A photo-booth hire company runs its own booths at weddings and trade fairs, and pays for every repair. It needs a small six-axis robot arm that holds a tablet upright in front of guests and sweeps its camera along stored paths. Barriers keep guests out of reach, but the arm should notice people in front of it.

The arm is bolted to the company's stand, indoors. It's on show, so no cable may be seen between stand and tablet. The tablet runs on its own battery and is commanded by radio. If power fails or the stop button is pressed, the arm must hold its pose; an attendant must then be able to free its large joints by hand. The company's workshop must be able to change the parts that hold, measure and control each joint without prising bonded parts apart.

| Need | Target or limit |
|---|---|
| Volume | 100 a year |
| Tablet (given) | 280.6 x 214.9 x 6.4 mm, 682 g |
| Payload, tablet and holder included | 1.5 kg |
| Screen's reach from the pan axis | at least 900 mm |
| Rest pose, above the stand | screen centre at least 700 mm, top at most 1,050 mm |
| Pan | at least 300° in all, at 100°/s |
| Turn between portrait and landscape | at least 200°/s |
| People noticed in front | from 2 m |
| Footprint | within 330 mm |
| Mass | at most 28 kg |
| Supply (given) | 48 V, 720 W |
| Stand (given) | four M10 on a 250 mm circle, two 8 mm dowels on 260 mm |
| Tool face (given) | ISO 9409-1-31.5-4-M5 |
| Cost to build | at most €12,000 |

---

**Reach against shoulder torque**

The worst case is the arm stretched level with 1.5 kg at its end. I settle on an upper arm of 377 mm and a forearm of 396 mm. The elbow stops 10° short of straight, so the two span 770 mm. The shoulder stands 124 mm ahead of the pan axis and the screen 107 mm beyond the wrist, which gives 1,001 mm. A shoulder on the pan axis would be simpler, but the same links would then reach only 877 mm, and longer ones would load the shoulder more.

I estimate 13 kg beyond the shoulder, centred 0.52 m out: 13 × 9.81 × 0.52 = 66 N m, and I design for 67. Reaching 100°/s in half a second takes about 15 N m more.

No cable may show, so every joint that passes one has to be hollow. Ordinary geared servomotors with solid shafts would push the harness outside. I use hollow strain wave reducers with frameless motors, each with a spring-applied brake, an absolute encoder and a drive board of its own. Pan needs only 300°, so loose cores that twist in the joints do the work of slip rings.

The shoulder gets a size 25 reducer rated at 67 N m, 176 peak. At 100 to 1 and 55 % efficiency its 1.4 N m motor would give 77 N m, short of the 82 needed; at 160 to 1 it gives 123. The 0.8 N m brake then holds 128 N m by ratio alone.

Pan carries no weight about its own axis, but its output bearing takes the tilt: 67 + 13 × 9.81 × 0.124 = 83 N m, plus a little for the shoulder drive. I estimate 240 N m when the shoulder brake closes on a moving arm. A size 20 unit may carry 187 N m and a size 25 unit 258, so pan also gets size 25, at 100 to 1 and with its current limited to 40 N m rated. That 7 % margin rests on an estimate, which must be worked out before release.

The elbow carries about (3.2 × 0.22 + 1.4 × 0.42 + 1.5 × 0.50) × 9.81 = 20 N m, and its size 20 unit is rated at 40. Forearm roll and wrist pitch need about 3 and 2 N m; they and the tablet's turn share a size 14 unit rated at 7.8. Three drive sizes use only two sizes of brake, encoder and board, which keeps the repair shelf short.

**A wrist that hides behind a tablet**

A fork would hold the wrist on both sides, but the pitch reducer's bearing may carry 74 N m and sees only a few. One side beam is enough, and the wrist comes off sideways. A complete drive in line with the pitch axis would end 105 mm behind the reducer's seat, 55 mm outside the beam's face. I put the motor 168 mm back, across the forearm, and join the two by a 6 mm wide toothed belt, one to one. The motor slides in slots to tension it.

The tablet rests on four foam pads on a 6 mm aluminium cross. Two printed channels slide over its ends and screw to the back of the cross, so it's held by shape and comes out when one channel is removed.

**Cast where it carries, printed where it shows**

Base, turret, upper arm and forearm are sand castings in A356-T6. Milling the upper arm from solid would start from a block of 181 × 110 × 543 mm, about 29 kg, and still couldn't make a closed box. Die casting would spread four costly tools over 100 arms a year. The general wall is 3.5 mm, or 4 mm in the forearm. Taking the bar as a box about 100 mm square, 67 N m stresses it to roughly 2 MPa, so casting sets the wall. Draft is 1°, and drive and reducer seats are machined afterwards.

The elbow frame, wrist bracket, roll shaft, tool flange and holder are 6061-T6, milled or turned, because their seats need accuracy. Covers are printed ABS with 2.4 mm walls, or milled ABS sheet; neither needs a mould, and a scuffed one is cheap to replace. Rotor shafts are aluminium, since their inertia counts by the square of the ratio, and 7075 for strength.

Pan and shoulder have buffered end stops: a 10 mm pin in a urethane bush meets a cast lug. At 5.5 kN it gives an estimated 7 mm, which absorbs ½ × 5,500 × 0.007 = 19 J against an estimated 18 J at full speed. A falling level arm adds 67 × 0.1 = 7 J, so this isn't shown to be enough; the energies must be worked out and the bush sized to them.

**Power, stopping and letting go**

All six joints at rated torque and full speed deliver 366 W; through gears of about 55 % efficiency that takes 666 W from the motors, whose own losses add about 25 W. Brakes and electronics need another 35 W. The sum is just over 720 W, so the controller caps it, and not all joints have their full rating at once. The controller sits under a plastic boss on the turret, which lets its radio through.

Either of two stop relays cuts the motor supply and closes every brake, whatever the processors do. A key switch and three collared buttons then release pan, shoulder or elbow singly. Two distance sensors look out of the elbow's chin.

Supply and signal cores run from board to board through thin aluminium sleeves that keep them off the spinning shafts. Bushes, a clamp or ties grip them on both sides of a joint, so the twist stays away from the plugs.

**Building it, and opening it again**

Drives are built on the bench, and dowels clock them on their walls. The turret takes the pan drive, then the base and the shoulder drive; upper arm, elbow drive, elbow frame, roll drive, forearm and wrist follow. The remaining covers close once the harness is in, and the holder and tablet go on last. Brakes, encoders and boards come off with screws. The pan drive is reached through the service cover, the shoulder's under its cap and ring, the elbow's through a round cover, the roll's under the elbow's covers and the rear stub, and the tablet's under the wrist's covers. The pitch motor lies behind the forearm's magnetic end panel, but its board sits in the forearm's root, so the forearm must come off for that one.

**Check against the brief**

- Volume: not shown. No process needs a die or a permanent mould, but the hours for two arms a week have to be worked out.
- Tablet: met, with 0.25 mm of play round its edge.
- Payload: not shown. By the estimated masses the level shoulder uses 66 of its rated 67 N m, so the sum must be redone with the pieces' own. Heating in long holds is to be tested.
- Reach: met, 1,001 mm.
- Rest pose: met. The screen centre is at 795 mm and the cradle's top at 937 mm.
- Pan: met, 340° at 120°/s.
- Tablet turn: met, 240°/s; back EMF is 41 V of the 45.6 V available.
- Noticing people: to be tested. The sensors are rated to 4 m, but look through tinted windows and close past the tablet's edge.
- Footprint: met, 294 mm across the base, once the plugs at its back go underneath with their sockets.
- Mass: my first budget was 21.4 kg, and the pieces add up to about 25.2 kg. That meets 28 kg, to be confirmed on the scales.
- Supply: met, but only because the controller caps the total; every joint at its rating would need about 726 W.
- Stand: met, with four M10 threads on 250 mm and two 8 mm dowel holes on 260 mm.
- Tool face: met, with four M5 on 31.5 mm, a 20 mm recess and a 5 mm pin hole. The flange is 50 mm across where it grips the reducer's output, 10 mm more than the standard's outside, so it steps down to 40 mm over its last 5 mm. The reducer's screws stand on a 34 mm circle, and round 6 mm seats would end exactly at that edge. The seats are slots that open through it, and the 5.5 mm heads stay 0.25 mm inside.
- Hidden cables: met from the base up, but missed at its back, where the supply and stop leads plug in. Both sockets must move underneath. How they're held there has to be worked out, and the supply lead then needs a coupling where the attendant can reach it with the battery pack; may the company's stand get a hole for the leads?
- Holding without power: met with the pitch belt whole, missed if it tears. By ratio alone the brakes hold 128 N m at the shoulder, 80 at the elbow and 20 at each wrist joint, all above their loads. At the pitch joint the brake holds through the belt, so a torn belt could let the tablet tip. That brake must move to the wrist's pulley, which makes the beam thicker by about the brake's 12 mm; how it's held there, and how the wrist's leads pass it, has to be worked out.
- Freeing by hand: to be tested after a stop, when pan, shoulder and elbow can be released but still take a push against their gears, except that a level shoulder sinks by itself, slowed by a resistor across its motor to about 25° a second, until its button is let go, and a level forearm may sink too; to be tested likewise after a power failure, when the release circuit is dead until another 48 V source is plugged in. So a 48 V, 1.2 Ah battery pack comes with the arm, with a charger and a plug for the supply socket, and is kept charged at the stand. Three brakes at 5 W and 5 W of electronics take 20 W, so its 58 Wh last over two hours. The attendant turns the key before plugging it in, so that the arm can't start. The service cover still needs a warning to hold the arm up before pressing a button.
- Workshop repair: met, with the pitch board the slowest job.
- Cost: not costed. Sand casting, printed covers, sheet panels and shared drive parts serve it. Quotes and bench hours have yet to be added up against the €12,000.

Some weak spots stay open. Elbow and wrist joints have no hard stops, so a lost encoder zero could overtwist the cores; elbow, roll and pitch need stops. At full speed and rated torque the shoulder needs about 42.4 V, which leaves little reserve; its top speed must drop unless a sum with hot windings still fits 45.6 V. I also expect small shrink voids, under 0.5 cm³ each, in the walls of turret, upper arm and forearm; feeders and an inspection limit have to be agreed with the foundry.

**A tablet that may tip, plugs that show**

The pitch brake's move to the wrist's pulley and the sockets' move underneath aren't in the model that follows yet. Both hold up its release.

design.py (build123d, millimetres) builds the pieces and their assembly, and ends with product, the parts list, where each made piece names the folder of its shop programs. Its other words: bodies: what moves as one, the first standing still; joins: how the copies of a body hold; joints: a tree, each at 0 in the pose drawn; couples: gears, screws, belts and cables; cables: drawn only; order: each copy with the way it comes from, and how far; show: about six seconds of the product at work; stands: false if it is held, hung or bolted down; mounted: what a wall, door or bench holds; yearly: how many are made in a year; spec: the ratings, loads, sizes and flows of such a product; drives: what moves each axis; tools: tool points with their payload; unit: two parts of one bought reducer or screw. Part 1 of 4:

FILE: design.py
"""Six-axis tablet arm: cast links, hollow-shaft strain wave drives, printed covers."""

import math
from collections import defaultdict
from dataclasses import dataclass, replace
from functools import cache

from build123d import *


def sin(angle):
    return math.sin(math.radians(angle))


def cos(angle):
    return math.cos(math.radians(angle))


def tan(angle):
    return math.tan(math.radians(angle))


def polar(radius, angle):
    return radius * cos(angle), radius * sin(angle)


def bolt_circle(diameter, count, start=None):
    """Evenly spaced points, half a step off the x axis unless a start angle is given."""
    start = 180 / count if start is None else start
    return [polar(diameter / 2, start + 360 * k / count) for k in range(count)]


def across(y=0, z=0):
    """A plane whose normal is an axis along x."""
    return Plane((0, y, z), x_dir=(0, 1, 0), z_dir=(1, 0, 0))


UPRIGHT = Plane.XY  # levels on its normal are heights
FORWARD = Plane.XZ  # levels on its normal run forward, along -y

# ---------------------------------------------------------------- sizes
# Skeleton. The arm faces -y; the near side is -x.
SHOULDER_Y, SHOULDER_Z = -124, 377
UPPER_ARM, FOREARM = 377, 396
ARM_LEAN, FOREARM_RISE = 23.3, 10.5

# Shop standards
DRAFT = 1  # on the castings' walls
CAST_WALL, CAST_FILLET, SHELL_WALL, SHEET = 3.5, 2.5, 2.4, 3
LEAD_IN = 0.5
EDGE_BREAK = 0.3  # on milled edges that a hand meets
FIT = 0.02  # play of a spigot in its seat
BOND = 0.05  # play of a bonded seat; a bonded bearing ring has FIT
PRESS, RING_PRESS = 0.02, 0.01  # interference of a dowel, and of an inner ring on its k5 seat
CLEARANCE = {3: 3.4, 4: 4.5, 5: 5.5}
COUNTERBORE = {3: 6, 4: 8, 5: 10}
PITCH = {2.5: 0.45, 3: 0.5, 4: 0.7, 5: 0.8, 10: 1.5}
CAP_HEAD = {3: (5.5, 2.5), 4: (7, 3), 5: (8.5, 4)}  # ISO 4762: head diameter, key
SUNK_HEAD = {3: (6.72, 2), 5: (11.2, 3)}  # ISO 10642
GRIP = {3: 6, 4: 7}  # a link's thickness under the screws of a reducer's output
CLAMP_HOLE = 6.6  # for the M6 screws that hold a casting on its fixture
MARK, MARK_DEPTH = 2, 0.8  # a drilled zero mark


@dataclass(frozen=True)
class Reducer:
    """A hollow-shaft strain wave unit. z = 0 is its flange's seat, and the output looks up."""
    name: str
    size: int
    ratio: int
    rated: float
    peak: float
    moment: float  # the tilting moment that its output bearing may carry
    flange: float
    flange_thick: float
    circle: float
    screws: int
    screw: int
    body: float
    depth: float
    face: float
    input_end: float
    bore: float
    shaft: float
    output: float
    output_circle: float
    output_screws: int
    output_screw: int
    dowel: tuple  # in the output: diameter, length
    input: float
    input_circle: float
    grams: tuple  # housing, output, input shaft


@dataclass(frozen=True)
class Motor:
    """A frameless torque motor."""
    outside: float
    stack: float
    coils: float  # end windings, at each end
    gap: float  # the stator's inner diameter
    bore: float
    rim: float
    wire: float
    torque: float
    constant: float  # of its winding: N m for each ampere at the phase current's crest
    grams: tuple  # stack with the copper in its slots, end windings, rotor

    @property
    def lead_radius(self):
        return (self.outside / 2 - self.rim + self.gap / 2 + 1.3) / 2


@dataclass(frozen=True)
class Tail:
    """What sits behind a motor: bearing, brake, encoder and drive board."""
    name: str
    bearing: str
    journal: float
    shoulder: float
    bore: float
    sleeve: tuple  # outside, wall
    brake: float
    brake_circle: float
    brake_torque: float
    ring: float
    board: float
    board_hole: float
    post_circle: float
    socket_radius: float
    bus_socket: str  # the outward one
    side_bus: tuple  # where the leads leave the outward plugs
    side_link: tuple
    link_socket: str  # the outward one
    axis_end: float  # radius at which they leave the bus plug that faces the bore
    grams: tuple  # brake body, brake disc, encoder reader, encoder ring


@dataclass(frozen=True)
class Drive:
    name: str
    reducer: Reducer
    motor: Motor
    tail: Tail
    outside: float

    @property
    def stack_front(self):
        return self.reducer.input_end - SHAFT_COLLAR - MAGNET_OVERHANG

    @property
    def stack_rear(self):
        return self.stack_front - self.motor.stack

    @property
    def wall(self):
        return self.stack_rear - self.motor.coils - COIL_ROOM

    @property
    def rear(self):
        return self.wall - REAR_WALL

    @property
    def brake_seat(self):
        return self.rear + BRAKE_SEAT


# Drives
INPUT_THREAD, SLOTS, POLES, AIR_GAP = 4.5, 18, 20, 0.6
HOUSING_FLANGE, HOUSING_WALL, REAR_WALL, COIL_ROOM = 4, 2.5, 9.5, 2
PILOT, SHAFT_RELIEF = 2, 1.5  # depths of the recesses that a link has for a reducer's output
FLANGE_DOWEL, DOWEL_PROUD = (3, 16), 10  # it clocks a drive on its wall
ASSEMBLY_ANGLE, ASSEMBLY_GRIP = 90, 2.3  # two sunk cap screws hold a reducer on its housing: their place, and the flange under their heads
POCKET_DEPTH, POCKET_HUB, POCKET_CORNER, SPOKE = 5, 19, 6, 12  # the larger housings' rear walls are pocketed between the screws
SHAFT_WINDOW, SHAFT_WINDOWS = 8, bolt_circle(33, 6)  # they lighten the largest rotor shaft
LEAD_SLOT = (16, 6)  # it passes the motor's plug
LEAD_ANGLES = {"motor": 120, "brake": 100, "encoder": 160}  # where the leads come out, a third of a turn from their sockets
CLOCK = {"swing": 180, "shoulder": 270, "elbow": 270, "roll": 0, "pitch": 180, "spin": 225, "tool": 180}  # where the dowels stand, as each link is drawn
BRAKE_SEAT, BRAKE_LENGTH, BRAKE_PLATE, BRAKE_DISC, TAIL_GAP = 1.5, 12, 1.3, 3, 0.5
READER_PILOT, READER_FLANGE, READER_HEIGHT, READER_THREAD, RING_WIDTH, SET_SCREW = 1, 3, 8, 4.5, 5, (2.5, 4)
SHAFT_COLLAR, SHAFT_BODY, MAGNET_OVERHANG, SHAFT_FLAT = 4, 16, 2, 0.5
SHAFT_TAIL = BRAKE_LENGTH - BRAKE_SEAT + TAIL_GAP + RING_WIDTH
GUIDE_WALL, GUIDE_SPIGOT, GUIDE_FLANGE, GUIDE_LIP, GUIDE_PLAY, GUIDE_PRESS = 2, 2, 2.5, 1, 0.2, 0.09  # the bush in which a cable sleeve's free end turns
SLEEVE_END = GUIDE_FLANGE - GUIDE_LIP - TAIL_GAP  # past the guide's seat
DRIVE_POST, POST, STUD, STUD_THREAD, UNDERCUT, BOARD_THICK = 35, 25, 6, 6.8, 0.75, 1.6
POST_ANGLE = 60
MOTOR_PITCH, MOTOR_LEG = 3.5, 1.8  # the holes of an MR30 header
POWER_PITCH, POWER_LEG = 5, 1.8  # those of an XT30 header
BUS_PITCH = {"Large bus plug": 3, "Small bus plug": 2.5}
PEGS = {"Large bus plug": (3, 4.7, 5.32), "Small bus plug": (1.7, 2.5, 7.53)}  # diameter, pitch, and how far they stand from the header's back
BUS_ASIDE, LINK_ASIDE, LINK_BEHIND = -3, 6.1, 6  # the two plugs that face the bore
SOCKET_ANGLES = {"side": 0, "axis": 120, "sensor": 90, "brake": 210, "motor": 240, "encoder": 270}
BEARINGS = {"6802": (15, 24, 5, 17.9), "6804": (20, 32, 7, 23.8), "6708": (40, 52, 7, 44.2), "6810": (50, 65, 7, 55.3)}  # bore, outside, width, inner ring
SOCKETS = {  # with its plug: width, depth, height, grams, name
    "Large bus plug": (15.7, 17, 5.6, 3, "Micro-Fit 3.0 right-angle header with keyed plug, 4 pins, two to a pole, 14 A, contacts for cores to 0.75 mm2"),
    "Small bus plug": (6, 15, 6.4, 1, "Nano-Fit right-angle header with keyed plug, 2 pins, 8 A"),
    "Link plug": (9.6, 7.2, 4.3, 0.4, "JST GH side-entry header with keyed plug, 5 pins, 1 A"),
    "Wide link plug": (10.8, 7.2, 4.3, 0.5, "JST GH side-entry header with keyed plug, 6 pins, 1 A"),
    "Terminator": (9.6, 7.2, 4.3, 0.5, "JST GH side-entry header, 5 pins, with CAN terminator plug, 120 ohm"),
    "Motor plug": (12.4, 5.2, 14, 2.5, "MR30 upright header with keyed plug, 3 pins, 15 A, 30 A peak"),
    "Brake plug": (5.8, 4.3, 6, 0.2, "JST GH upright header with keyed plug, 2 pins, 1 A"),
    "Signal plug": (8.3, 4.3, 6, 0.3, "JST GH upright header with keyed plug, 4 pins, 1 A"),
    "Upright link plug": (10.8, 4.3, 6, 0.5, "JST GH upright header with keyed plug, 6 pins, 1 A"),
    "Power plug": (10.2, 5.2, 18, 2, "XT30 upright male header with keyed female plug, 2 pins, 15 A"),
    "Outlet plug": (10.2, 5.2, 18, 2, "XT30 upright female header with keyed male plug, 2 pins, 15 A"),
    "Release plug": (22.4, 5.8, 9.8, 2, "JST XH upright header with keyed plug, 8 pins, 3 A"),
}
LARGE_TAIL = Tail("Large", bearing="6804", journal=20, shoulder=22, bore=16, sleeve=(14, 1), brake=55, brake_circle=48, brake_torque=0.8, ring=33, board=76, board_hole=23,
                  post_circle=64, socket_radius=32, bus_socket="Large bus plug", side_bus=(38, 0), side_link=(33, 14.6), link_socket="Wide link plug", axis_end=16, grams=(150, 24, 18, 20))
SMALL_TAIL = Tail("Small", bearing="6802", journal=15, shoulder=17, bore=12, sleeve=(10, 0.5), brake=40, brake_circle=34, brake_torque=0.2, ring=23, board=57, board_hole=14,
                  post_circle=48, socket_radius=23.5, bus_socket="Small bus plug", side_bus=(27.5, BUS_ASIDE), side_link=(26, LINK_ASIDE), link_socket="Link plug", axis_end=11.5, grams=(76, 11, 9, 9))
LARGE = Drive("25", Reducer("25", 25, ratio=160, rated=67, peak=176, moment=258, flange=115, flange_thick=9, circle=102, screws=12, screw=4, body=90, depth=27.5, face=21, input_end=-33.5,
                            bore=29, shaft=35, output=76, output_circle=57, output_screws=12, output_screw=4, dowel=(5, 12), input=42, input_circle=35.5, grams=(1428, 420, 200)),
              Motor(85, stack=13, coils=5.5, gap=63, bore=51, rim=2.2, wire=2, torque=1.4, constant=0.125, grams=(164, 168, 120)), LARGE_TAIL, outside=95)
# The swing has the shoulder's drive with a faster gear: its bearing takes 86 N m from the level arm, and 240 when the shoulder's brake closes on it.
LARGE_SWING = replace(LARGE, reducer=replace(LARGE.reducer, name="25 swing", ratio=100, peak=157))
MEDIUM = Drive("20", Reducer("20", 20, ratio=100, rated=40, peak=82, moment=187, flange=95, flange_thick=8, circle=84, screws=12, screw=3, body=74, depth=25.5, face=19, input_end=-31.5,
                             bore=21, shaft=26, output=62, output_circle=46, output_screws=8, output_screw=4, dowel=(5, 12), input=34, input_circle=29, grams=(938, 276, 120)),
               Motor(70, stack=10, coils=5, gap=51, bore=40, rim=2, wire=1.8, torque=0.75, constant=0.136, grams=(89, 103, 72)), LARGE_TAIL, outside=78)
SMALL = Drive("14", Reducer("14", 14, ratio=100, rated=7.8, peak=28, moment=74, flange=74, flange_thick=7, circle=64, screws=8, screw=3, body=54, depth=26, face=19, input_end=-32.5,
                            bore=14, shaft=18, output=45, output_circle=34, output_screws=8, output_screw=3, dowel=(3, 10), input=29, input_circle=23.5, grams=(483, 142, 74)),
              Motor(50, stack=8, coils=4, gap=37, bore=30, rim=1.6, wire=1.4, torque=0.25, constant=0.085, grams=(49, 34, 28)), SMALL_TAIL, outside=58)

# A stop's hardened pin stands in a urethane bush, tilts about its far end, and meets a cast lug over 16 mm of its length.
# It gives 7 mm at 5.5 kN, which takes up the 18 J of an overrun at full speed. End stops of swing and shoulder
STOP_RADIUS, STOP_PIN, STOP_PROUD, STOP_BUSH = 70, (10, 60), 19, (32, 9.5, 25)  # the bush's outside, bore and length
STOP_DEPTH, STOP_RELIEF, STOP_SEAT, STOP_WALL = STOP_PIN[1] - STOP_PROUD, 18, (11, 5), 4.5  # the pin's end lies in the seat, and has room to tilt in the relief
LUG_INSIDE, LUG_GAP = 64, 3  # a lug's inner end, and the room between its top and the link that carries the pin

# Harness: loose high-flex cores, which twist about each other in the sleeves
HEAVY_CORE, TWIN_CORE, LIGHT_CORE, SIGNAL_CORES, THIN_LEAD = 2.6, 1.8, 1.6, 2.4, 1.1  # 1.5 mm2; 0.75 mm2, two to a pole; 0.5 mm2; four to six of 0.14 mm2, drawn as one
HEAVY_BUNDLE, LIGHT_BUNDLE, ROW = 5.6, 4.6, (-2, -0.4, 1.6)  # all three together; and where the light ones lie side by side
BUSH_LENGTH, BUSH_FLANGE, SQUEEZE = 8, 1.5, 0.3
BUSHES = {"Swing bush": (LARGE_TAIL, HEAVY_BUNDLE), "Shoulder bush": (LARGE_TAIL, LIGHT_BUNDLE), "Elbow bush": (LARGE_TAIL, LIGHT_BUNDLE), "Roll bush": (SMALL_TAIL, LIGHT_BUNDLE),
          "Pitch bush": (SMALL_TAIL, LIGHT_BUNDLE)}
TALL_GUIDE = GUIDE_FLANGE - GUIDE_LIP + BUSH_LENGTH  # a drive's sleeve guide has room for a bush of its own
TIE, TIE_HEAD, TIE_HOLE = (1, 2.5), (4.7, 5, 3.6), 2.8
GUARD_TIE = (7.2, SHEET + SIGNAL_CORES)  # between its holes, and its height inside
CLAMP_BAND, CLAMP_WIDTH, CLAMP_REACH = 1, 8, 8  # the cable clamp on the swing's board
BUTTON = dict(barrel=16, thread=15, head=19, head_thick=2, cap=12, collar=(22, 14, 7), depth=26, tabs=7, nut=18, nut_thick=3)  # the guard collar's outside, bore and height
BUTTONS, KEY_SWITCH = [(-26, 0), (0, 0), (26, 0)], (0, -30)  # they let the brakes of swing, shoulder and elbow go, once the key is turned
RELEASE_PITCH = 2.5
SENSOR_HUB = (14, 8, 24)

# Base
BASE_RADIUS, BASE_RIM, BASE_TOP_RADIUS, BASE_TOP = 147, 17, 116.5, 72
FOOT_Z = 73  # the turret's underside
SWING_SEAT = FOOT_Z - HOUSING_FLANGE
SWING_FACE = SWING_SEAT - LARGE.reducer.face
WELL_RADIUS, WELL_FLOOR, WELL_PAD = 78, 5.5, 38  # the floor thickens from the well's wall to the pad
BASE_CLAMPS = bolt_circle(120, 3, 30)
SWING_LUG, WELL_FACED = 10, 96  # the stop's lug, and the faced ring that the reducer's housing runs over
FLOOR_BOLTS, FLOOR_THREAD, FLOOR_BOSS = bolt_circle(250, 4), 18, 11  # M10
FLOOR_DOWELS, FLOOR_DOWEL, FLOOR_DOWEL_DEPTH, DOWEL_BOSS = bolt_circle(260, 2, 0), 8, 12, 9
RIB_FOOT = 32
NICHE_Y, NICHE_WIDTH, NICHE_Z, NICHE_WALL = 104, 88, 17, 7.5  # for the sockets at the back
PLATE_Z, PLATE_SIZE, PLATE_WINDOW, PLATE_THICK = 43, (76, 40), (56, 28), 2
PLATE_SCREWS = [(x, z) for x in (-33, 33) for z in (-15, 15)]
POWER_SOCKET_X, STOP_SOCKET_X, GX_NUT = -14, 17, 2
GX = {20: dict(front=13, flange=24, flange_thick=2.5, back=8.5, cup=5, inside=17, nut=23, circle=11, pin=2, grams=(14.9, 2.4, 2, 2.4), rating="250 V, 10 A"),
      12: dict(front=9.5, flange=15, flange_thick=2, back=6.5, cup=3.5, inside=9.6, nut=14, circle=5.4, pin=1, grams=(5.2, 0.6, 0.4, 1), rating="125 V, 5 A")}

# Turret
NEAR, FAR = -113, 87
TURRET_FRONT, FRONT_LEAN, FRONT_CHAMFER = -116.5, 18.7, 21
TURRET_BACK = [(118.5, 266), (58, 339), (37, 339), (-45, 378)]  # y, z of the back's corners
FACET_FOOT, FACET_SLOPES = (69, 77), (0.2, 0.077)  # the rear corner facets: a point of their crease, and their slopes in y and z
FOOT_RADIUS, FOOT_FLARE, HEEL_RISE = 116, 29, 14
COLLAR_RIM, COLLAR_TOP = (128, 95), (80, 128)
DRUM_RADIUS, DRUM_END, DRUM_MOUTH = 91, 90, 50
FLOOR_THICK, FLOOR_PAD, SEAT_WALL = 5, 67, 7
ARM_INSIDE = 92  # the upper arm's face toward the turret
SHOULDER_SEAT = ARM_INSIDE + PILOT - LARGE.reducer.face
SHOULDER_WALL = SHOULDER_SEAT - HOUSING_FLANGE
SHOULDER_RANGE = (-60, 90)  # from upright
SHOULDER_LUG, OVERRUN = 16, 3  # the stop's lugs, and how far past its range the arm meets them
LUG_ASIDE = OVERRUN + math.degrees(math.asin((SHOULDER_LUG + STOP_PIN[0]) / 2 / STOP_RADIUS))
SHOULDER_LUGS = (90 + SHOULDER_RANGE[0] - LUG_ASIDE, 90 + SHOULDER_RANGE[1] + LUG_ASIDE)
RING_RADIUS, RING_SHOULDER, RING_FACE, RING_LAND = 89.5, -137, -155.5, 70
RING_SCREWS, RING_POST, RING_GRIP = bolt_circle(120, 4), 13, 6
SHOULDER_CAP, SHOULDER_CLIP = 68.5, 48
CAP_THICK, CLIP_LENGTH, CLIP_THICK, CLIP_ARC, CLIP_BARB, CLIP_PLAY, CLIP_ROOT = 2.4, 23, 2, 20, 1.1, 0.1, 2
BOSS_Y, BOSS_Z, BOSS_RADIUS, BOSS_FOOT, BOSS_SHOULDER, BOSS_FACE, BOSS_LAND = 23, 232, 65, 67, -157, -172, 49
BOSS_SCREWS, BOSS_POST, INSERT = bolt_circle(113, 3, 90), 9.5, (4, 6)
PANEL_RADIUS, PANEL_GAP, PANEL_TIPS, PANEL_TIP = 88, 94, [(-158, 284), (-40, 370)], 6
CONTROLLER, CONTROLLER_POST, CONTROLLER_WINDOW = 100, 10, 38
CONTROLLER_SCREWS = bolt_circle(90, 3, 30)
CONTROLLER_SOCKETS = {  # name, and y, z from the boss's centre; only plugs that may change places are alike
    "supply": ("Power plug", (-27, 8)), "arm": ("Outlet plug", (-6, 5)), "swing": ("Outlet plug", (10, 5)), "arm link": ("Upright link plug", (22, 16)),
    "swing link": ("Upright link plug", (22, 3)), "stop": ("Signal plug", (-30, -10)), "release": ("Release plug", (19, -21))}
BOSS_CLAMPS, DRUM_CLAMPS = bolt_circle(96, 3, 0), bolt_circle(144, 2, 105)
SCREW_BOSS = 7  # inside the near wall
HATCH_OPENING, HATCH_RADIUS, HATCH_SCREWS = 61, 73, bolt_circle(134, 4)  # service cover on the far side

# Upper arm: one closed box, built about the shoulder with its bar along +z
ARM_CREASE, ARM_PARTING, ARM_OUTSIDE = 113, 175, 193
ARM_HALF, ARM_FLAT = 50.5, 18
ARM_SEAM, ARM_GROOVE = 207, (1.2, 0.5)  # the cross seam is a groove: width, depth
LOWER_HUB, LOWER_BLEND, UPPER_HUB, UPPER_BLEND, FLAT_BLEND = 90.5, 35, 75.5, 50, 32
ARM_FLOOR, ARM_RIM, ARM_OPENING, ARM_COVER, COVER_SCREWS = 4.5, 6, 45, 56, bolt_circle(102, 4)  # a round cover on the far side of each hub
ELBOW_WALL = 83  # the upper hub's face toward the elbow
ELBOW_SEAT = ELBOW_WALL - HOUSING_FLANGE
ELBOW_FACE = ELBOW_SEAT - MEDIUM.reducer.face
STRIP_SIZE, STRIP_CENTRE, STRIP_THICK = (29, 165), 205, 1  # the far side has one too
ARM_CLAMPS = [(0, STRIP_CENTRE + z) for z in (-72, -24, 24, 72)]  # under the strips

# Elbow: built about its axis, the forearm along -y
ELBOW_RADIUS, ELBOW_END, ELBOW_SHOULDER, ELBOW_NEAR, ELBOW_LAND = 75, 82, -62, -79.5, 54
ELBOW_CAP, ELBOW_CLIP, ELBOW_MOUTH = 51.5, 44, 50
ELBOW_HEEL = 74  # the drum's radius where it meets the upper arm
ROOT_RADIUS, ROOT, NECK_RADIUS, NECK_BLEND = 65, 91, 66, 14
STUB_RADIUS, STUB_END, STUB_ROUND, SEAM = 45.5, -162, 12, 0.4
CHIN_SIZE, CHIN_DROP, CHIN_CORNER, CHIN_EDGE = (118, 56), 36, 12, 3
CHIN_DIP, CHIN_REACH, CHIN_CURVE, CHIN_TILT = 24.5, 84, 197, 7
PORT, PORT_SPLAY, PORT_DROP, WINDOW_THICK, SENSOR = 17, 13.5, 58, 1.5, (14, 9)
ROLL_FACE = -32  # output of the forearm's reducer
ROLL_SEAT = ROLL_FACE - SMALL.reducer.face
FRAME_HALF, FRAME_NEAR, FRAME_NOSE, FRAME_CORNER = 38, -48, 40, 10.5
FRAME_REAR = (ROLL_SEAT + SMALL.reducer.flange_thick, ROLL_SEAT + SMALL.reducer.flange_thick + 8)
FRAME_SIDE = (ELBOW_FACE - GRIP[4], ELBOW_FACE + PILOT)
FRAME_FRONT, FRAME_KNEE = (70, 80), 33
FRAME_CABLE, CABLE_HOLE, SHELL_THREAD = 42.5, 10, 7
SHELL_SCREWS, SHELL_POST, SHELL_GRIP = [(-26, 40), (57.5, 22), (57.5, -24)], 10, 4  # x, y
STUB_SCREWS, STUB_LUG = [polar(51, a) for a in (0, 146, 214)], 4
SHAFT_TUBE, SHAFT_HOLLOW, SHAFT_STEP, ROOT_FLANGE, ROOT_FLANGE_THICK, ROOT_BORE = 49, 41, 54, 112, 5, 84
ROOT_SCREWS = [polar(49.5, a) for a in (60, 90, 120, 240, 270, 300)]

# Forearm, in the elbow's frame
BODY_ROWS = [(ROOT, 65, 65.2), (108, 65, 71), (140, 65, 92), (175, 59.5, 98), (207, 54, 99), (240, 48.5, 99), (275, 42.5, 99), (310, 37, 99)]  # forward, radius, reach toward the beam
FOREARM_WALL = 4
SLANT = 233  # the dark end crosses the roll axis here, at 45 degrees
BEAM_FACE, BEAM_CREASE, BEAM_INSIDE = -107, -93, -44
BEAM_HALF, BEAM_REAR, BEAM_ROOT, BEAM_CORNER, BEAM_NECK, WRIST_RADIUS = 35, 126, 98, 20, 6, 60
KEY_RADIUS, KEY_HALF, KEY_REAR, KEY_CORNER, KEY_NECK, KEY_LAND, KEY_SINK = 42, 17.5, 149, 12, 21, 1.3, 2
BELT_WINDOW, BELT_SLOT, BELT_SLOT_REAR, BEAM_RIM = 31, 13, 174, 7
KEY_MAGNETS = [(-162, 0), *((y - FOREARM, z) for y, z in bolt_circle(73, 3, 180))]
END_MAGNETS, END_LUG = [(u, side * z) for u, z in ((35, 40), (-35, 37)) for side in (-1, 1)], (11, 7)  # in the slanted end
MAGNET, PANEL_MAGNET = (6, 3), (6, 2)
PITCH_SEAT, PITCH_PAD = -57, 38
PITCH_FACE = PITCH_SEAT + SMALL.reducer.face
BELT_PITCH, BELT_TEETH, BELT_WIDTH, BELT_X, PULLEY_TEETH = 3, 150, 6, -88, 38  # HTD 3M
BELT_BACK, BELT_LAND, BELT_TOOTH = 0.8, 0.38, [(0.35, 1.13), (0.68, 0.86), (0.85, 0.4), (1, 0)]
BELT_SPAN = (BELT_TEETH - PULLEY_TEETH) * BELT_PITCH / 2
PULLEY_PITCH = PULLEY_TEETH * BELT_PITCH / math.tau
PULLEY_TIP, PULLEY_FACE, PULLEY_FLANGE, PULLEY_BORE = PULLEY_PITCH - BELT_LAND, 7, 19.5, SMALL_TAIL.bore
GROOVE, GROOVE_DEPTH, TOOTH_ROUND = 1.8, 1.28, 0.3  # the HTD 3M groove: width, depth, and radius at the tips
PULLEY_RECESS, PULLEY_WEB = 5, 4
MOTOR_AT = FOREARM - BELT_SPAN
WEB, WEB_HALF, WEB_HOLE, MOTOR_TRAVEL = (-82, -76), 45, 47, 3  # the wall that carries the wrist's motor
MOTOR_FRONT = SMALL.reducer.input_end + 11
MOTOR_EARS, EAR_THICK, MOTOR_SCREWS = (80, 26), 6, [(x, y) for x in (-34, 34) for y in (-7, 7)]
WASHER = (4.3, 9, 0.8)
GUARD_FACE, GUARD_WIDTH, GUARD_HEAD, GUARD_END, GUARD_KEY = -98, 24, 22, 5, 6  # it lies between the belt and the wrist's leads
GUARD_POSTS, GUARD_BOSS = {(41 - MOTOR_AT, 0): 10, (-41 - MOTOR_AT, 0): 10, (36 - FOREARM, 0): POST}, 8  # y, z and length
GUARD_TIES = (-210, -330)

# Wrist, built about its centre; the tablet hides it
TOOL_FACE = 84
TOOL_SEAT = TOOL_FACE - SMALL.reducer.face
BRACKET_SIDE = (PITCH_FACE - PILOT, PITCH_FACE + GRIP[3])
BRACKET_STEP = BRACKET_SIDE[1] + 0.5  # the front plate is no wider than the side plate up to here
BRACKET_FRONT = (TOOL_SEAT - HOUSING_FLANGE - SEAT_WALL, TOOL_SEAT - HOUSING_FLANGE)
BRACKET_HUB, BRACKET_WAIST, BRACKET_RING, BRACKET_SINK, BRACKET_THREAD = 26, 20, 38, 2, 5
WRIST_INSIDE, WRIST_SHOULDER, WRIST_END, WRIST_LAND, WRIST_CAP, WRIST_CLIP = -42.7, 44, 59, 44, 42, 35
NOSE_RADIUS, NOSE_END, NOSE_CHAMFER = 48, 90, 9
WRIST_SCREWS = [((sum(BRACKET_SIDE) / 2, 0), BRACKET_HUB), ((0, -sum(BRACKET_FRONT) / 2), BRACKET_RING)]  # x, y and the bracket's height there
FLANGE, FLANGE_RIM, FLANGE_FACE, FLANGE_RECESS, FLANGE_PIN, FLANGE_BORE = 50, (40, 5), 94, (20, 4), 5, 12  # ISO 9409-1-31.5-4-M5; the rim's diameter and length
FLANGE_SCREWS, FLANGE_PIN_AT = bolt_circle(31.5, 4), (0, 15.75)
PIN_HEAD, PIN_SHANK, PIN_LAND, PIN_RELIEF = 9.5, (3, 5.5), 1.2, 30  # the holder's diamond pin: its head's length, its shank, the width of its lands and the slant of its flats
HOLDER_SIZE, HOLDER_ARM, HOLDER_BLEND, HOLDER_CORNER, HOLDER_THICK, HOLDER_SPIGOT = (176, 272), 30, 20, 4, 6, 3
HOLDER_SLOT, HOLDER_SLOTS = 14, [((side * 40, 0), (side * 53, 0)) for side in (-1, 1)] + [((0, side * 40), (0, side * 88)) for side in (-1, 1)]
PAD, PAD_GAP, PADS = (20, 1.5), 1, [(-74, 0), (74, 0), (0, -109), (0, 109)]  # foam, squeezed to the gap behind the tablet

TABLET, TABLET_CORNER, TABLET_RIM, BEZEL, GLASS_STEP, CAMERAS = (214.9, 280.6, 6.4), 14, 1, 9, 0.2, {-17: 3.6, -8.5: 3.6, 0: 3.6, 8.5: 1.6, 17: 3.6}  # place and diameter
CRADLE_WALL, CRADLE_PLAY, CRADLE_LIP = 1.2, 0.25, 1.2  # the lip reaches so far over the tablet's face
CRADLE_BACK, CRADLE_TONGUE, CRADLE_SCREWS, CHARGING_PORT = 4, (23, 4), [(-8, 128), (8, 128)], 14

SHOULDER_AXIS, BOSS_AXIS, CROSS_AXIS = across(SHOULDER_Y, SHOULDER_Z), across(BOSS_Y, BOSS_Z), across()
ELBOW_AXIS, WRIST_AXIS, MOTOR_AXIS = across(0, UPPER_ARM), across(-FOREARM), across(-MOTOR_AT)
PLATE_AXIS = Plane((0, 0, PLATE_Z), x_dir=(-1, 0, 0), z_dir=(0, 1, 0))
NECK_AXIS = Plane((0, 0, 0), x_dir=(-1, 0, 0), z_dir=(0, -1, 0))  # the neck is revolved from the near side, so that its blend runs unbroken over the top
SLANT_PLANE = Plane((0, -SLANT, 0), x_dir=(1, 1, 0), z_dir=(1, -1, 0))
CUT = Mode.SUBTRACT


# ---------------------------------------------------------------- features
def turned(profile, axis=UPRIGHT, arc=360):
    """A profile of (radius, level) points, revolved about the plane's normal."""
    with BuildPart() as body:
        with BuildSketch(Plane(axis.origin, x_dir=axis.x_dir, z_dir=-axis.y_dir)):
            Polygon(*profile, align=None)
        revolve(axis=Axis(axis.origin, axis.z_dir), revolution_arc=arc)
    return body.part


def rod(radius, start, end, axis=UPRIGHT, end_radius=None):
    return turned([(0, start), (radius, start), (end_radius or radius, end), (0, end)], axis)


def tube(inner, outer, start, end, axis=UPRIGHT):
    return turned([(inner, start), (outer, start), (outer, end), (inner, end)], axis)


def at_points(solid, points, axis):
    return [Pos(axis.x_dir * u + axis.y_dir * v) * solid for u, v in points]


def holes(points, diameter, start, end, axis=UPRIGHT):
    return at_points(rod(diameter / 2, start, end, axis), points, axis)


def rim_at(body, axis, level):
    """The edges round a body's flat faces at a level of an axis."""
    plane = axis.offset(level)
    return ShapeList(edge for face in body.faces().filter_by(plane) if abs(plane.to_local_coords(face.center()).Z) < 0.001 for edge in face.outer_wire().edges())


def drill_depth(size, thread):
    return thread + 2 * PITCH[size]


def blind_threads(points, size, mouth, way, thread, axis=UPRIGHT):
    """Tapped holes that run from the level mouth in the sense way, with the drill's point."""
    core, deep = (size - PITCH[size]) / 2, drill_depth(size, thread)
    profile = [(0, 0), (size / 2, 0), (size / 2, thread), (core, thread), (core, deep), (0, deep + core / tan(59))]
    return at_points(turned([(r, mouth + way * z) for r, z in profile], axis), points, axis)


def blind_reamed(points, diameter, depth):
    """Reamed holes that run up from z = 0; the drill before the reamer goes a little deeper."""
    r = diameter / 2
    return at_points(turned([(0, 0), (r, 0), (r, depth), (r - 0.1, depth), (r - 0.1, depth + 0.5), (0, depth + 0.5 + (r - 0.1) / tan(59))]), points, UPRIGHT)


def seat(diameter, mouth, floor, axis=UPRIGHT):
    """A bore with a lead-in at its mouth."""
    r, way = diameter / 2, math.copysign(LEAD_IN, floor - mouth)
    return turned([(0, mouth), (r + LEAD_IN, mouth), (r, mouth + way), (r, floor), (0, floor)], axis)


def countersinks(points, size, mouth, end, axis=UPRIGHT):
    head, hole = SUNK_HEAD[size][0] / 2, CLEARANCE[size] / 2
    cone = mouth + math.copysign(head - hole, end - mouth)
    return at_points(turned([(0, mouth), (head, mouth), (hole, cone), (hole, end), (0, end)], axis), points, axis)


def flange_points(drive):
    return bolt_circle(drive.reducer.circle, drive.reducer.screws)


def output_points(drive):
    return bolt_circle(drive.reducer.output_circle, drive.reducer.output_screws)


def flange_dowel(drive, clock=0):
    return [polar(drive.reducer.circle / 2, clock)]


def output_dowel(drive, clock=0):
    return [polar(drive.reducer.output_circle / 2, clock)]


def drive_seat(drive, clock, face, back, axis, bore=None):
    """The bore, the threads and the dowel's hole of the wall that carries a drive."""
    return [seat(bore or drive.outside + FIT, face, back, axis), *holes(flange_points(drive), drive.reducer.screw, face, back, axis),
            *holes(flange_dowel(drive, clock), FLANGE_DOWEL[0] - PRESS, face, back, axis)]


def relief(drive):
    """The recess that clears the end of a reducer's spinning shaft."""
    return drive.reducer.shaft + 3


def output_seat(drive, clock, face, way, axis, sleeve=True):
    """What a link needs to sit on a reducer's output, whose face lies at that level and looks in the sense way. The dowel alone bears the torque of a brake stop."""
    unit = drive.reducer
    back = face + way * (GRIP[unit.output_screw] + 4)
    cuts = [seat(unit.output + FIT, face - way * PILOT, face, axis), rod(relief(drive) / 2, face, face + way * SHAFT_RELIEF, axis),
            *holes(output_points(drive), CLEARANCE[unit.output_screw], face, back, axis), *holes(output_dowel(drive, clock), unit.dowel[0] - PRESS, face, back, axis)]
    return cuts + [rod((drive.tail.sleeve[0] + BOND) / 2, face, back, axis)] * sleeve


def stop_cuts(point, face, way, axis):
    """The pocket of a stop's bush, the room in which its pin tilts, and the seat of the pin's end."""
    cuts = [seat(STOP_BUSH[0] - SQUEEZE, face, face + way * STOP_BUSH[2], axis), rod(STOP_RELIEF / 2, face, face + way * (STOP_DEPTH - STOP_SEAT[1]), axis),
            rod(STOP_SEAT[0] / 2, face, face + way * STOP_DEPTH, axis)]
    return [at_points(cut, [point], axis)[0] for cut in cuts]


def stop_boss(point, face, floor, axis):
    """It stands round those, on a floor of that thickness."""
    wide, narrow, ledge, top = STOP_BUSH[0] / 2 + STOP_WALL, STOP_RELIEF / 2 + STOP_WALL, STOP_BUSH[2] + STOP_WALL, STOP_DEPTH + STOP_WALL
    profile = [(0, 0), (wide + 2, 0), (wide + 2, floor), (wide, floor + 2), (wide - 0.5, ledge - 2), (narrow, ledge + 2), (narrow - 0.5, top - 4), (narrow - 4.5, top), (0, top)]
    return at_points(turned([(r, face + z) for r, z in profile], axis), [point], axis)


def stop_lug(thick, angle, foot, top, axis):
    """What a stop pin meets. It stands on a floor, and runs out into the wall round it."""
    with BuildPart() as lug:
        with BuildSketch(axis.offset(top)):
            with Locations(Rot(0, 0, angle) * Pos(LUG_INSIDE, 0)):
                RectangleRounded(30, thick, CAST_FILLET, align=(Align.MIN, Align.CENTER))
        extrude(amount=foot - top, taper=-DRAFT)
    return lug.part


def mark_at(axis, radius, angle, level):
    """The place of a zero mark on a round face; its normal runs into the metal."""
    point = axis.from_local_coords((*polar(radius, angle), level))
    return Plane(point, z_dir=axis.offset(level).origin - point)


def zero_marks(places):
    """At its zero, a joint's mark faces the next link's mark or seam. They lie on the far side and at the back"""
    return [turned([(0, -1), (MARK / 2, -1), (MARK / 2, MARK_DEPTH), (0, MARK_DEPTH + MARK / 2 / tan(59))], place) for place in places]


# ---------------------------------------------------------------- drives
def lead_slot(drive):
    """The centres of its ends, which lie just inside the bore round the coils."""
    half, reach = (LEAD_SLOT[0] - LEAD_SLOT[1]) / 2, drive.motor.outside / 2 - drive.motor.rim + 0.3 - LEAD_SLOT[1] / 2
    return [polar(reach, side * math.degrees(math.asin(half / reach)) - LEAD_ANGLES["motor"]) for side in (-1, 1)]


def slot_between(ends, width, start, end):
    with BuildPart() as slot:
        with BuildSketch(Plane.XY.offset(start)):
            SlotCenterPoint(((ends[0][0] + ends[1][0]) / 2, (ends[0][1] + ends[1][1]) / 2), ends[1], width)
        extrude(amount=end - start)
    return slot.part


def assembly_points(drive):
    return bolt_circle(drive.reducer.circle, 2, ASSEMBLY_ANGLE)


def stator_profile(drive, front):
    """A housing's inside from the mouth of the stator's bore to the end of the rear bearing's, in which the outer ring is free to slide."""
    motor = drive.motor
    stator, coils, bearing = (motor.outside + BOND) / 2, motor.outside / 2 - motor.rim + 0.6, (BEARINGS[drive.tail.bearing][1] + FIT) / 2
    return [(stator + LEAD_IN, front), (stator, front - LEAD_IN), (stator, drive.stack_rear), (coils, drive.stack_rear), (coils, drive.wall),
            (bearing, drive.wall), (bearing, drive.brake_seat + LEAD_IN)]


def brake_recess(drive):
    """It centres the brake; from the bearing's lead-in to the rear face."""
    bearing, brake = (BEARINGS[drive.tail.bearing][1] + FIT) / 2, (drive.tail.brake + FIT) / 2
    return [(bearing + LEAD_IN, drive.brake_seat), (brake, drive.brake_seat), (brake, drive.rear + LEAD_IN), (brake + LEAD_IN, drive.rear)]


def housing_inside(drive):
    bore, floor = (drive.reducer.body + FIT) / 2, -drive.reducer.depth - 1
    return [(bore + LEAD_IN, 0), (bore, -LEAD_IN), (bore, floor), *stator_profile(drive, floor)]


def housing_outside(drive, flange, front, thick):
    """Slim round the stator, and at its full size only in front of it."""
    r, slim, step = drive.outside / 2, drive.motor.outside / 2 + HOUSING_WALL, -drive.reducer.depth - 1 - HOUSING_WALL
    return [(slim - 0.3, drive.rear), (slim, drive.rear + 0.3), (slim, step - 3), (r, step), (r, front - thick), (flange, front - thick), (flange, front)]


def brake_points(tail):
    return bolt_circle(tail.brake_circle, 3, POST_ANGLE)


def reader_points(tail):
    return bolt_circle(tail.brake_circle, 3, POST_ANGLE - 60)


def post_points(tail):
    return bolt_circle(tail.post_circle, 3, POST_ANGLE)


def tail_holes(drive):
    tail = drive.tail
    return [*holes(brake_points(tail), 3, drive.brake_seat, drive.wall),
            *blind_threads(post_points(tail), 3, drive.rear, 1, STUD_THREAD),
            slot_between(lead_slot(drive), LEAD_SLOT[1], drive.rear, drive.wall)]


def wall_pockets(drive):
    with BuildSketch(Plane.XY.offset(drive.wall)) as pockets:
        Circle(drive.motor.outside / 2 - drive.motor.rim + 0.4)
        Circle(POCKET_HUB, mode=CUT)
        with PolarLocations(0, 3, POST_ANGLE):
            Rectangle(drive.outside, SPOKE, align=(Align.MIN, Align.CENTER), mode=CUT)
        fillet(pockets.vertices().filter_by(lambda v: abs(v.Y) > 0.001), POCKET_CORNER)
    return pockets.sketch


def make_drive_housing(drive):
    with BuildPart() as housing:
        add(turned(housing_inside(drive) + brake_recess(drive) + housing_outside(drive, drive.reducer.flange / 2, 0, HOUSING_FLANGE)))
        add(holes(flange_points(drive), CLEARANCE[drive.reducer.screw], 0, -HOUSING_FLANGE), mode=CUT)
        add(holes(flange_dowel(drive), FLANGE_DOWEL[0] + 0.1, 0, -HOUSING_FLANGE), mode=CUT)
        add(holes(assembly_points(drive), 3, 0, -HOUSING_FLANGE), mode=CUT)
        add(tail_holes(drive), mode=CUT)
        if drive.tail is LARGE_TAIL:
            extrude(wall_pockets(drive), amount=-POCKET_DEPTH, mode=CUT)
    return housing.part


def motor_housing_inside():
    _, outside, width, _ = BEARINGS["6708"]
    bore = (outside + FIT) / 2
    return [(bore + LEAD_IN, MOTOR_FRONT), (bore, MOTOR_FRONT - LEAD_IN), (bore, MOTOR_FRONT - width),
            (SMALL.motor.outside / 2 + BOND / 2, MOTOR_FRONT - width), *stator_profile(SMALL, MOTOR_FRONT - width)[2:]]


def motor_ears():
    with BuildSketch() as ears:
        Circle(SMALL.outside / 2 + 0.5)
        RectangleRounded(*MOTOR_EARS, 5)
        fillet([v for v in ears.vertices() if abs(math.hypot(v.X, v.Y) - SMALL.outside / 2 - 0.5) < 0.01], 6)
    return ears.sketch


def make_motor_housing():
    with BuildPart() as housing:
        add(turned(motor_housing_inside() + brake_recess(SMALL) + housing_outside(SMALL, MOTOR_EARS[0], MOTOR_FRONT, EAR_THICK)))
        extrude(Plane.XY.offset(MOTOR_FRONT) * motor_ears(), amount=SMALL.rear - MOTOR_FRONT, mode=Mode.INTERSECT)
        add(holes(MOTOR_SCREWS, 4, MOTOR_FRONT, MOTOR_FRONT - EAR_THICK), mode=CUT)
        add(tail_holes(SMALL), mode=CUT)
    return housing.part


def bearing_level(drive):
    """The rear bearing's face toward the motor."""
    return drive.brake_seat + TAIL_GAP + BEARINGS[drive.tail.bearing][2]


def shaft_outside(drive):
    """From the tail to the collar."""
    end, tail = drive.reducer.input_end, drive.tail
    journal, rotor, collar = (tail.journal + RING_PRESS) / 2, (drive.motor.bore - 0.03) / 2, drive.motor.bore / 2 + 3
    tip, body = drive.rear - SHAFT_TAIL, end - SHAFT_BODY
    return [(journal - 0.3, tip), (journal, tip + 0.3), (journal, bearing_level(drive)), (tail.shoulder / 2, bearing_level(drive)), (tail.shoulder / 2, body),
            (rotor - 0.3, body), (rotor, body + 0.3), (rotor, end - SHAFT_COLLAR), (collar, end - SHAFT_COLLAR), (collar, end + PILOT)]


def shaft_inside(drive):
    end, recess = drive.reducer.input_end, (drive.reducer.input + FIT) / 2
    return [(recess + LEAD_IN, end + PILOT), (recess, end + PILOT - LEAD_IN), (recess, end), (drive.tail.bore / 2, end), (drive.tail.bore / 2, drive.rear - SHAFT_TAIL)]


def input_points(drive):
    return bolt_circle(drive.reducer.input_circle, 6, 0)


def make_rotor_shaft(drive):
    end, tail = drive.reducer.input_end, drive.tail
    with BuildPart() as shaft:
        add(turned(shaft_outside(drive) + shaft_inside(drive)))
        add(holes(input_points(drive), CLEARANCE[3], end, end - SHAFT_BODY), mode=CUT)
        if drive is LARGE:
            add(holes(SHAFT_WINDOWS, SHAFT_WINDOW, end, end - SHAFT_BODY), mode=CUT)
        with BuildSketch(Plane.XY.offset(drive.rear)):  # two flats drive the brake's hub, and one takes the encoder's set screw
            with GridLocations(1, 2 * (tail.journal / 2 - SHAFT_FLAT) + 2, 1, 2):
                Rectangle(tail.journal, 2)
        extrude(amount=-SHAFT_TAIL, mode=CUT)
    return shaft.part


def sleeve_length(drive):
    return drive.reducer.face + GRIP[drive.reducer.output_screw] - drive.brake_seat + BRAKE_LENGTH + READER_HEIGHT + SLEEVE_END


WRIST_SLEEVE = BRACKET_SIDE[1] - GUARD_FACE + SLEEVE_END


def make_sleeve(tail, length):
    outside, wall = tail.sleeve
    with BuildPart() as sleeve:
        with BuildSketch():
            Circle(outside / 2)
            Circle(outside / 2 - wall, mode=CUT)
        extrude(amount=length)
    return sleeve.part


def guide_seat(tail):
    return tail.sleeve[0] + 2 * GUIDE_WALL


def guide_outside(tail, height):
    spigot = (guide_seat(tail) + GUIDE_PRESS) / 2
    return [(spigot - 0.3, -GUIDE_SPIGOT), (spigot, 0.3 - GUIDE_SPIGOT), (spigot, 0), (guide_seat(tail) / 2 + GUIDE_WALL, 0), (guide_seat(tail) / 2 + GUIDE_WALL, height)]


def guide_inside(tail, height):
    bore, lip, shoulder = (tail.sleeve[0] + GUIDE_PLAY) / 2, tail.sleeve[0] / 2 - tail.sleeve[1], GUIDE_FLANGE - GUIDE_LIP
    return [(bore + LEAD_IN, -GUIDE_SPIGOT), (bore, LEAD_IN - GUIDE_SPIGOT), (bore, shoulder), (lip, shoulder), (lip, height)]


def make_sleeve_guide(tail, height):
    """It keeps a sleeve's free end clear of the spinning shaft, and its lip keeps the cores off the sleeve's edge."""
    with BuildPart() as guide:
        add(turned(guide_outside(tail, height) + guide_inside(tail, height)[::-1]))
    return guide.part


def groove_points():
    return bolt_circle(2 * (PULLEY_TIP - GROOVE_DEPTH) + GROOVE, PULLEY_TEETH)


@cache
def pulley_teeth():
    with BuildSketch() as teeth:
        Circle(PULLEY_TIP)
        with Locations(*groove_points()):
            Circle(GROOVE / 2, mode=CUT)
        fillet([v for v in teeth.vertices() if abs(math.hypot(v.X, v.Y) - PULLEY_TIP) < 0.001 and abs(v.Y) > 0.001], TOOTH_ROUND)
    return teeth.sketch


def tooth_gaps(top):
    """What is cut from a pulley's rim, down from its toothed end."""
    with BuildPart() as gaps:
        with BuildSketch(Plane.XY.offset(top)):
            Circle(PULLEY_FLANGE + 1)
            add(pulley_teeth(), mode=CUT)
        extrude(amount=-PULLEY_FACE)
    return gaps.part

def wrist_pulley_profile():
    """z = 0 lies on the reducer's input end."""
    recess = (SMALL.reducer.input + FIT) / 2
    return [(PULLEY_BORE / 2, -PULLEY_WEB), (PULLEY_FLANGE, -PULLEY_WEB), (PULLEY_FLANGE, PULLEY_RECESS),
            (recess + LEAD_IN, PULLEY_RECESS), (recess, PULLEY_RECESS - LEAD_IN), (recess, 0), (PULLEY_BORE / 2, 0)]


def make_wrist_pulley():
    with BuildPart() as pulley:
        add(turned(wrist_pulley_profile()))
        add(tooth_gaps(PULLEY_RECESS), mode=CUT)
        add(countersinks(input_points(SMALL), 3, -PULLEY_WEB, 0), mode=CUT)
    return pulley.part


MOTOR_PULLEY_END = MOTOR_FRONT + WEB[1] - BELT_X + PULLEY_FACE / 2


def motor_pulley_profile():
    """From the spigot in the rotor shaft to the toothed end."""
    end, (bore, _, width, _) = SMALL.reducer.input_end, BEARINGS["6708"]
    spigot, journal, step = SMALL.reducer.input / 2, (bore - FIT) / 2, MOTOR_FRONT - width
    return [(PULLEY_BORE / 2, end), (spigot - 0.3, end), (spigot, end + 0.3), (spigot, end + PILOT + 0.5), (bore / 2 + 1.5, end + PILOT + 0.5), (bore / 2 + 1.5, step), (journal, step),
            (journal, MOTOR_FRONT), (PULLEY_FLANGE, MOTOR_FRONT + 1), (PULLEY_FLANGE, MOTOR_PULLEY_END), (PULLEY_BORE / 2, MOTOR_PULLEY_END)]


def make_motor_pulley():
    with BuildPart() as pulley:
        add(turned(motor_pulley_profile()))
        add(tooth_gaps(MOTOR_PULLEY_END), mode=CUT)
        add(blind_threads(input_points(SMALL), 3, SMALL.reducer.input_end, 1, STUD), mode=CUT)
    return pulley.part


def lying_plugs(tail):
    """The plugs on top of a drive board: each one's name, and the place where its leads leave it along x."""
    side, axis, inward = Rot(0, 0, SOCKET_ANGLES["side"]), Rot(0, 0, SOCKET_ANGLES["axis"]), Rot(0, 0, 180)
    return {"side": (tail.bus_socket, side * Pos(*tail.side_bus)), "side link": (tail.link_socket, side * Pos(*tail.side_link)),
            "axis": ("Small bus plug", axis * Pos(tail.axis_end, BUS_ASIDE) * inward), "axis link": ("Link plug", axis * Pos(tail.axis_end + LINK_BEHIND, LINK_ASIDE) * inward)}


def make_drive_board(tail):
    with BuildPart() as board:
        with BuildSketch():
            Circle(tail.board / 2)
            Circle(tail.board_hole / 2, mode=CUT)
            with Locations(*post_points(tail)):
                Circle(1.6, mode=CUT)
            with Locations(Rot(0, 0, SOCKET_ANGLES["motor"]) * Pos(tail.socket_radius, 0)):
                with GridLocations(1, MOTOR_PITCH, 1, 3):
                    Circle(MOTOR_LEG / 2, mode=CUT)
            for name, place in lying_plugs(tail).values():
                if name in PEGS:
                    peg, pitch, inset = PEGS[name]
                    with Locations(place * Pos(inset - SOCKETS[name][1], 0)):
                        with GridLocations(1, pitch, 1, 2):
                            Circle(peg / 2, mode=CUT)
        extrude(amount=BOARD_THICK)
    return board.part


CONTROLLER_HOLES = [(y, -z) for y, z in CONTROLLER_SCREWS]  # its parts look toward -x


def make_controller_board():
    with BuildPart() as board:
        with BuildSketch():
            Circle(CONTROLLER / 2)
            with Locations(*CONTROLLER_HOLES):
                Circle(1.6, mode=CUT)
            with Locations(*[(y, -z) for name, (y, z) in CONTROLLER_SOCKETS.values() if "XT30" in SOCKETS[name][-1]]):
                with GridLocations(1, POWER_PITCH, 1, 2):
                    Circle(POWER_LEG / 2, mode=CUT)
        extrude(amount=BOARD_THICK)
    return board.part


# ---------------------------------------------------------------- base
WELL_TOP = SWING_FACE + PILOT
BASE_BACK = SWING_FACE - GRIP[4]
BASE_MARKS = [mark_at(UPRIGHT, 120, 0, 66)]


def niche(wall=0):
    """The recess at the back; with a wall, what it takes from the room inside."""
    with BuildPart() as recess:
        with BuildSketch(Plane.XY.offset(NICHE_Z - wall)):
            with Locations((0, NICHE_Y - NICHE_WALL * bool(wall))):
                RectangleRounded(NICHE_WIDTH + 2 * wall, 80, 6 + wall, align=(Align.CENTER, Align.MIN))
        extrude(amount=BASE_TOP)
        draft(recess.faces().filter_by(lambda f: abs(f.normal_at().Z) < 0.5), Plane.XY.offset(NICHE_Z - wall), -DRAFT)
        fillet(rim_at(recess, UPRIGHT, NICHE_Z - wall), CAST_FILLET)
    return recess.part


def base_skin():
    rim = BASE_RADIUS - BASE_RIM * tan(DRAFT)
    with BuildPart() as skin:
        add(turned([(0, 0), (BASE_RADIUS, 0), (rim, BASE_RIM), (BASE_TOP_RADIUS, BASE_TOP), (WELL_RADIUS + 1, BASE_TOP), (WELL_RADIUS, WELL_TOP), (0, WELL_TOP)]))
        add(stop_lug(SWING_LUG, 90, WELL_TOP, FOOT_Z - LUG_GAP, UPRIGHT))
        fillet(rim_at(skin, UPRIGHT, WELL_TOP), CAST_FILLET)
    return skin.part


def base_rib(length):
    """Along x; its inner end slopes up, and runs out into the floor at the pad."""
    with BuildPart() as rib:
        with BuildSketch(Plane.XY.offset(RIB_FOOT)):
            with Locations((WELL_PAD, 0)):
                Rectangle(length - WELL_PAD, CAST_WALL, align=(Align.MIN, Align.CENTER))
        extrude(amount=BASE_TOP - RIB_FOOT, taper=-DRAFT)
        split(bisect_by=Plane((WELL_RADIUS, 0, RIB_FOOT), z_dir=(BASE_BACK + 0.5 - RIB_FOOT, 0, WELL_RADIUS - WELL_PAD)))
    return rib.part


def base_room():
    w, floor = CAST_WALL, WELL_TOP - WELL_FLOOR
    with BuildPart() as room:
        add(turned([(0, 0), (BASE_RADIUS - w, 0), (BASE_RADIUS - w - 0.5, BASE_RIM - 1), (BASE_TOP_RADIUS - 2.2, BASE_TOP - w), (WELL_RADIUS + w + 1.5, BASE_TOP - w),
                    (WELL_RADIUS + w + 0.5, floor), (WELL_PAD, BASE_BACK), (0, BASE_BACK)]))
        add(niche(w + 0.5), mode=CUT)
        for points, radius in ((FLOOR_BOLTS, FLOOR_BOSS), (FLOOR_DOWELS, DOWEL_BOSS)):
            for x, y in points:  # each boss runs out into the wall, and a rib ties it to the pad
                turn = Rot(0, 0, math.degrees(math.atan2(y, x)))
                with BuildSketch(Plane.XY):
                    with Locations(turn * Pos(math.hypot(x, y) + 15, 0)):
                        SlotCenterToCenter(30, 2 * radius)
                extrude(amount=BASE_TOP, taper=-DRAFT, mode=CUT)
                add(turn * base_rib(math.hypot(x, y)), mode=CUT)
        fillet(rim_at(room, UPRIGHT, BASE_TOP - w), CAST_FILLET)
    return room.part


@cache
def base_casting():
    with BuildPart() as base:
        add(base_skin())
        add(niche(), mode=CUT)
        add(base_room(), mode=CUT)
    return base.part


PLATE_FACE, PLATE_SEAT = NICHE_Y - 2.5, [side + 1 for side in PLATE_SIZE]


def plate_outline(size, corner):
    with BuildSketch(PLATE_AXIS) as outline:
        RectangleRounded(*size, corner)
    return outline.sketch


def make_base():
    with BuildPart() as base:
        add(base_casting())
        add(output_seat(LARGE, CLOCK["swing"], SWING_FACE, -1, UPRIGHT), mode=CUT)
        add([*holes(BASE_CLAMPS, CLAMP_HOLE, WELL_TOP, BASE_BACK), *zero_marks(BASE_MARKS)], mode=CUT)
        add(blind_threads(FLOOR_BOLTS, 10, 0, 1, FLOOR_THREAD), mode=CUT)
        add(blind_reamed(FLOOR_DOWELS, FLOOR_DOWEL, FLOOR_DOWEL_DEPTH), mode=CUT)
        extrude(Pos(0, PLATE_FACE) * plate_outline(PLATE_SEAT, 5.5), amount=5, mode=CUT)
        extrude(Pos(0, PLATE_FACE) * plate_outline(PLATE_WINDOW, 6), amount=-10, mode=CUT)
        add(holes(PLATE_SCREWS, 3, PLATE_FACE, PLATE_FACE - 10, PLATE_AXIS), mode=CUT)
    return base.part


def make_socket_plate():
    with BuildPart() as plate:
        with BuildSketch():
            RectangleRounded(*PLATE_SIZE, 5)
            with Locations(*PLATE_SCREWS):
                Circle(CLEARANCE[3] / 2, mode=CUT)
            for x, size in ((POWER_SOCKET_X, 20), (STOP_SOCKET_X, 12)):
                with Locations((x, 0)):
                    Circle(size / 2 + 0.1, mode=CUT)
        extrude(amount=PLATE_THICK)
    return plate.part


# ---------------------------------------------------------------- turret
TURRET_STOP = (0, -STOP_RADIUS)
TURRET_MARKS = [mark_at(UPRIGHT, 119.5, 0, 80), mark_at(SHOULDER_AXIS, 89.5, 30, 84)]


def turret_front(z):
    return TURRET_FRONT - (z - FOOT_Z) * tan(FRONT_LEAN)


def turret_skin(wall=0):
    """The turret's outside; with a wall, the room in it."""
    low, tangent = FOOT_Z - 20, SHOULDER_Z - DRUM_RADIUS * sin(FRONT_LEAN)
    side = [(turret_front(low), low), (TURRET_BACK[0][0], low), *TURRET_BACK, (turret_front(tangent) + 30, TURRET_BACK[-1][1]), (turret_front(tangent), tangent)]
    drum = DRUM_RADIUS - wall
    with BuildPart() as skin:
        with BuildSketch(Plane.YZ) as profile:
            Polygon(*side, align=None)
            if wall:
                offset(amount=-wall, kind=Kind.INTERSECTION)
        extrude(profile.sketch, amount=-NEAR - wall, dir=(-1, 0, 0), taper=DRAFT)
        extrude(profile.sketch, amount=FAR - wall, dir=(1, 0, 0), taper=DRAFT)
        for x, way in ((NEAR, -1), (FAR, 1)):
            front = Vector(x, TURRET_FRONT + FRONT_CHAMFER, FOOT_Z), Vector(way, -1, -tan(FRONT_LEAN)).normalized()
            rear = Vector(x, *FACET_FOOT), Vector(way, FACET_SLOPES[0], -FACET_SLOPES[1]).normalized()
            for point, normal in (front, rear):
                split(bisect_by=Plane(point - normal * wall, z_dir=normal), keep=Keep.BOTTOM)
        toe = [(FOOT_RADIUS - wall / cos(FOOT_FLARE) + (z - FOOT_Z) * tan(FOOT_FLARE), z) for z in (low, SHOULDER_Z)]
        add(turned([*toe, (400, SHOULDER_Z), (400, low)], UPRIGHT.rotated((0, 0, 180)), 180), mode=CUT)
        heel = [(r, FOOT_Z + wall / cos(HEEL_RISE) + (r - FOOT_RADIUS) * tan(HEEL_RISE)) for r in (100, 220)]
        add(turned([*heel, (220, low), (100, low)], UPRIGHT, 180), mode=CUT)
        add(collar(wall))
        split(bisect_by=Plane.XY.offset(FOOT_Z + FLOOR_THICK * bool(wall)))
        add(turned([(0, NEAR + wall), (drum + NEAR * tan(DRAFT), NEAR + wall), (drum, 0), (drum - DRUM_END * tan(DRAFT), DRUM_END - wall), (0, DRUM_END - wall)], SHOULDER_AXIS))
    return skin.part


def collar(wall):
    """The round foot, where it stands out of the far side."""
    with BuildPart() as foot:
        with BuildSketch(Plane.XZ):
            Polygon((20, FOOT_Z - 11), (FOOT_RADIUS - 6.5, FOOT_Z - 11), COLLAR_RIM, COLLAR_TOP, (20, COLLAR_TOP[1]), align=None)
            if wall:
                offset(amount=-wall, kind=Kind.INTERSECTION)
        revolve(axis=Axis.Z)
        split(bisect_by=Plane.YZ.offset(FAR - 15))
    return foot.part


@cache
def turret_body():
    recess = DRUM_RADIUS - CAST_WALL - DRUM_END * tan(DRAFT)
    with BuildPart() as body:
        add(turret_skin())
        add(rod(recess - 0.5, SHOULDER_WALL, DRUM_END, SHOULDER_AXIS, recess) - [stop_lug(SHOULDER_LUG, angle, SHOULDER_WALL, ARM_INSIDE - LUG_GAP, SHOULDER_AXIS) for angle in SHOULDER_LUGS], mode=CUT)
        fillet(rim_at(body, CROSS_AXIS, SHOULDER_WALL), CAST_FILLET)
    return body.part


@cache
def turret_room():
    with BuildPart() as room:
        add(turret_skin(CAST_WALL))
        add(rod(DRUM_RADIUS - 1, SHOULDER_WALL - SEAT_WALL, DRUM_END, SHOULDER_AXIS), mode=CUT)
        add(rod(FLOOR_PAD + 6, FOOT_Z + FLOOR_THICK - 1, FOOT_Z + SEAT_WALL, UPRIGHT, FLOOR_PAD), mode=CUT)
        add(stop_boss(TURRET_STOP, FOOT_Z, FLOOR_THICK, UPRIGHT), mode=CUT)
        for points, axis in ((RING_SCREWS, SHOULDER_AXIS), (CONTROLLER_SCREWS + BOSS_SCREWS, BOSS_AXIS)):
            add(at_points(rod(SCREW_BOSS + 2, NEAR + 3, NEAR + SEAT_WALL, axis, SCREW_BOSS - 1), points, axis), mode=CUT)
        add(rod(HATCH_RADIUS + 3, FAR - 3, FAR - SEAT_WALL + 1, BOSS_AXIS, HATCH_RADIUS - 2), mode=CUT)
        fillet(rim_at(room, CROSS_AXIS, NEAR + CAST_WALL), CAST_FILLET)
        fillet(rim_at(room, CROSS_AXIS, SHOULDER_WALL - SEAT_WALL), CAST_FILLET)
        fillet([edge for edge in rim_at(room, CROSS_AXIS, FAR - CAST_WALL) if edge.center().Z > 200], CAST_FILLET)
    return room.part
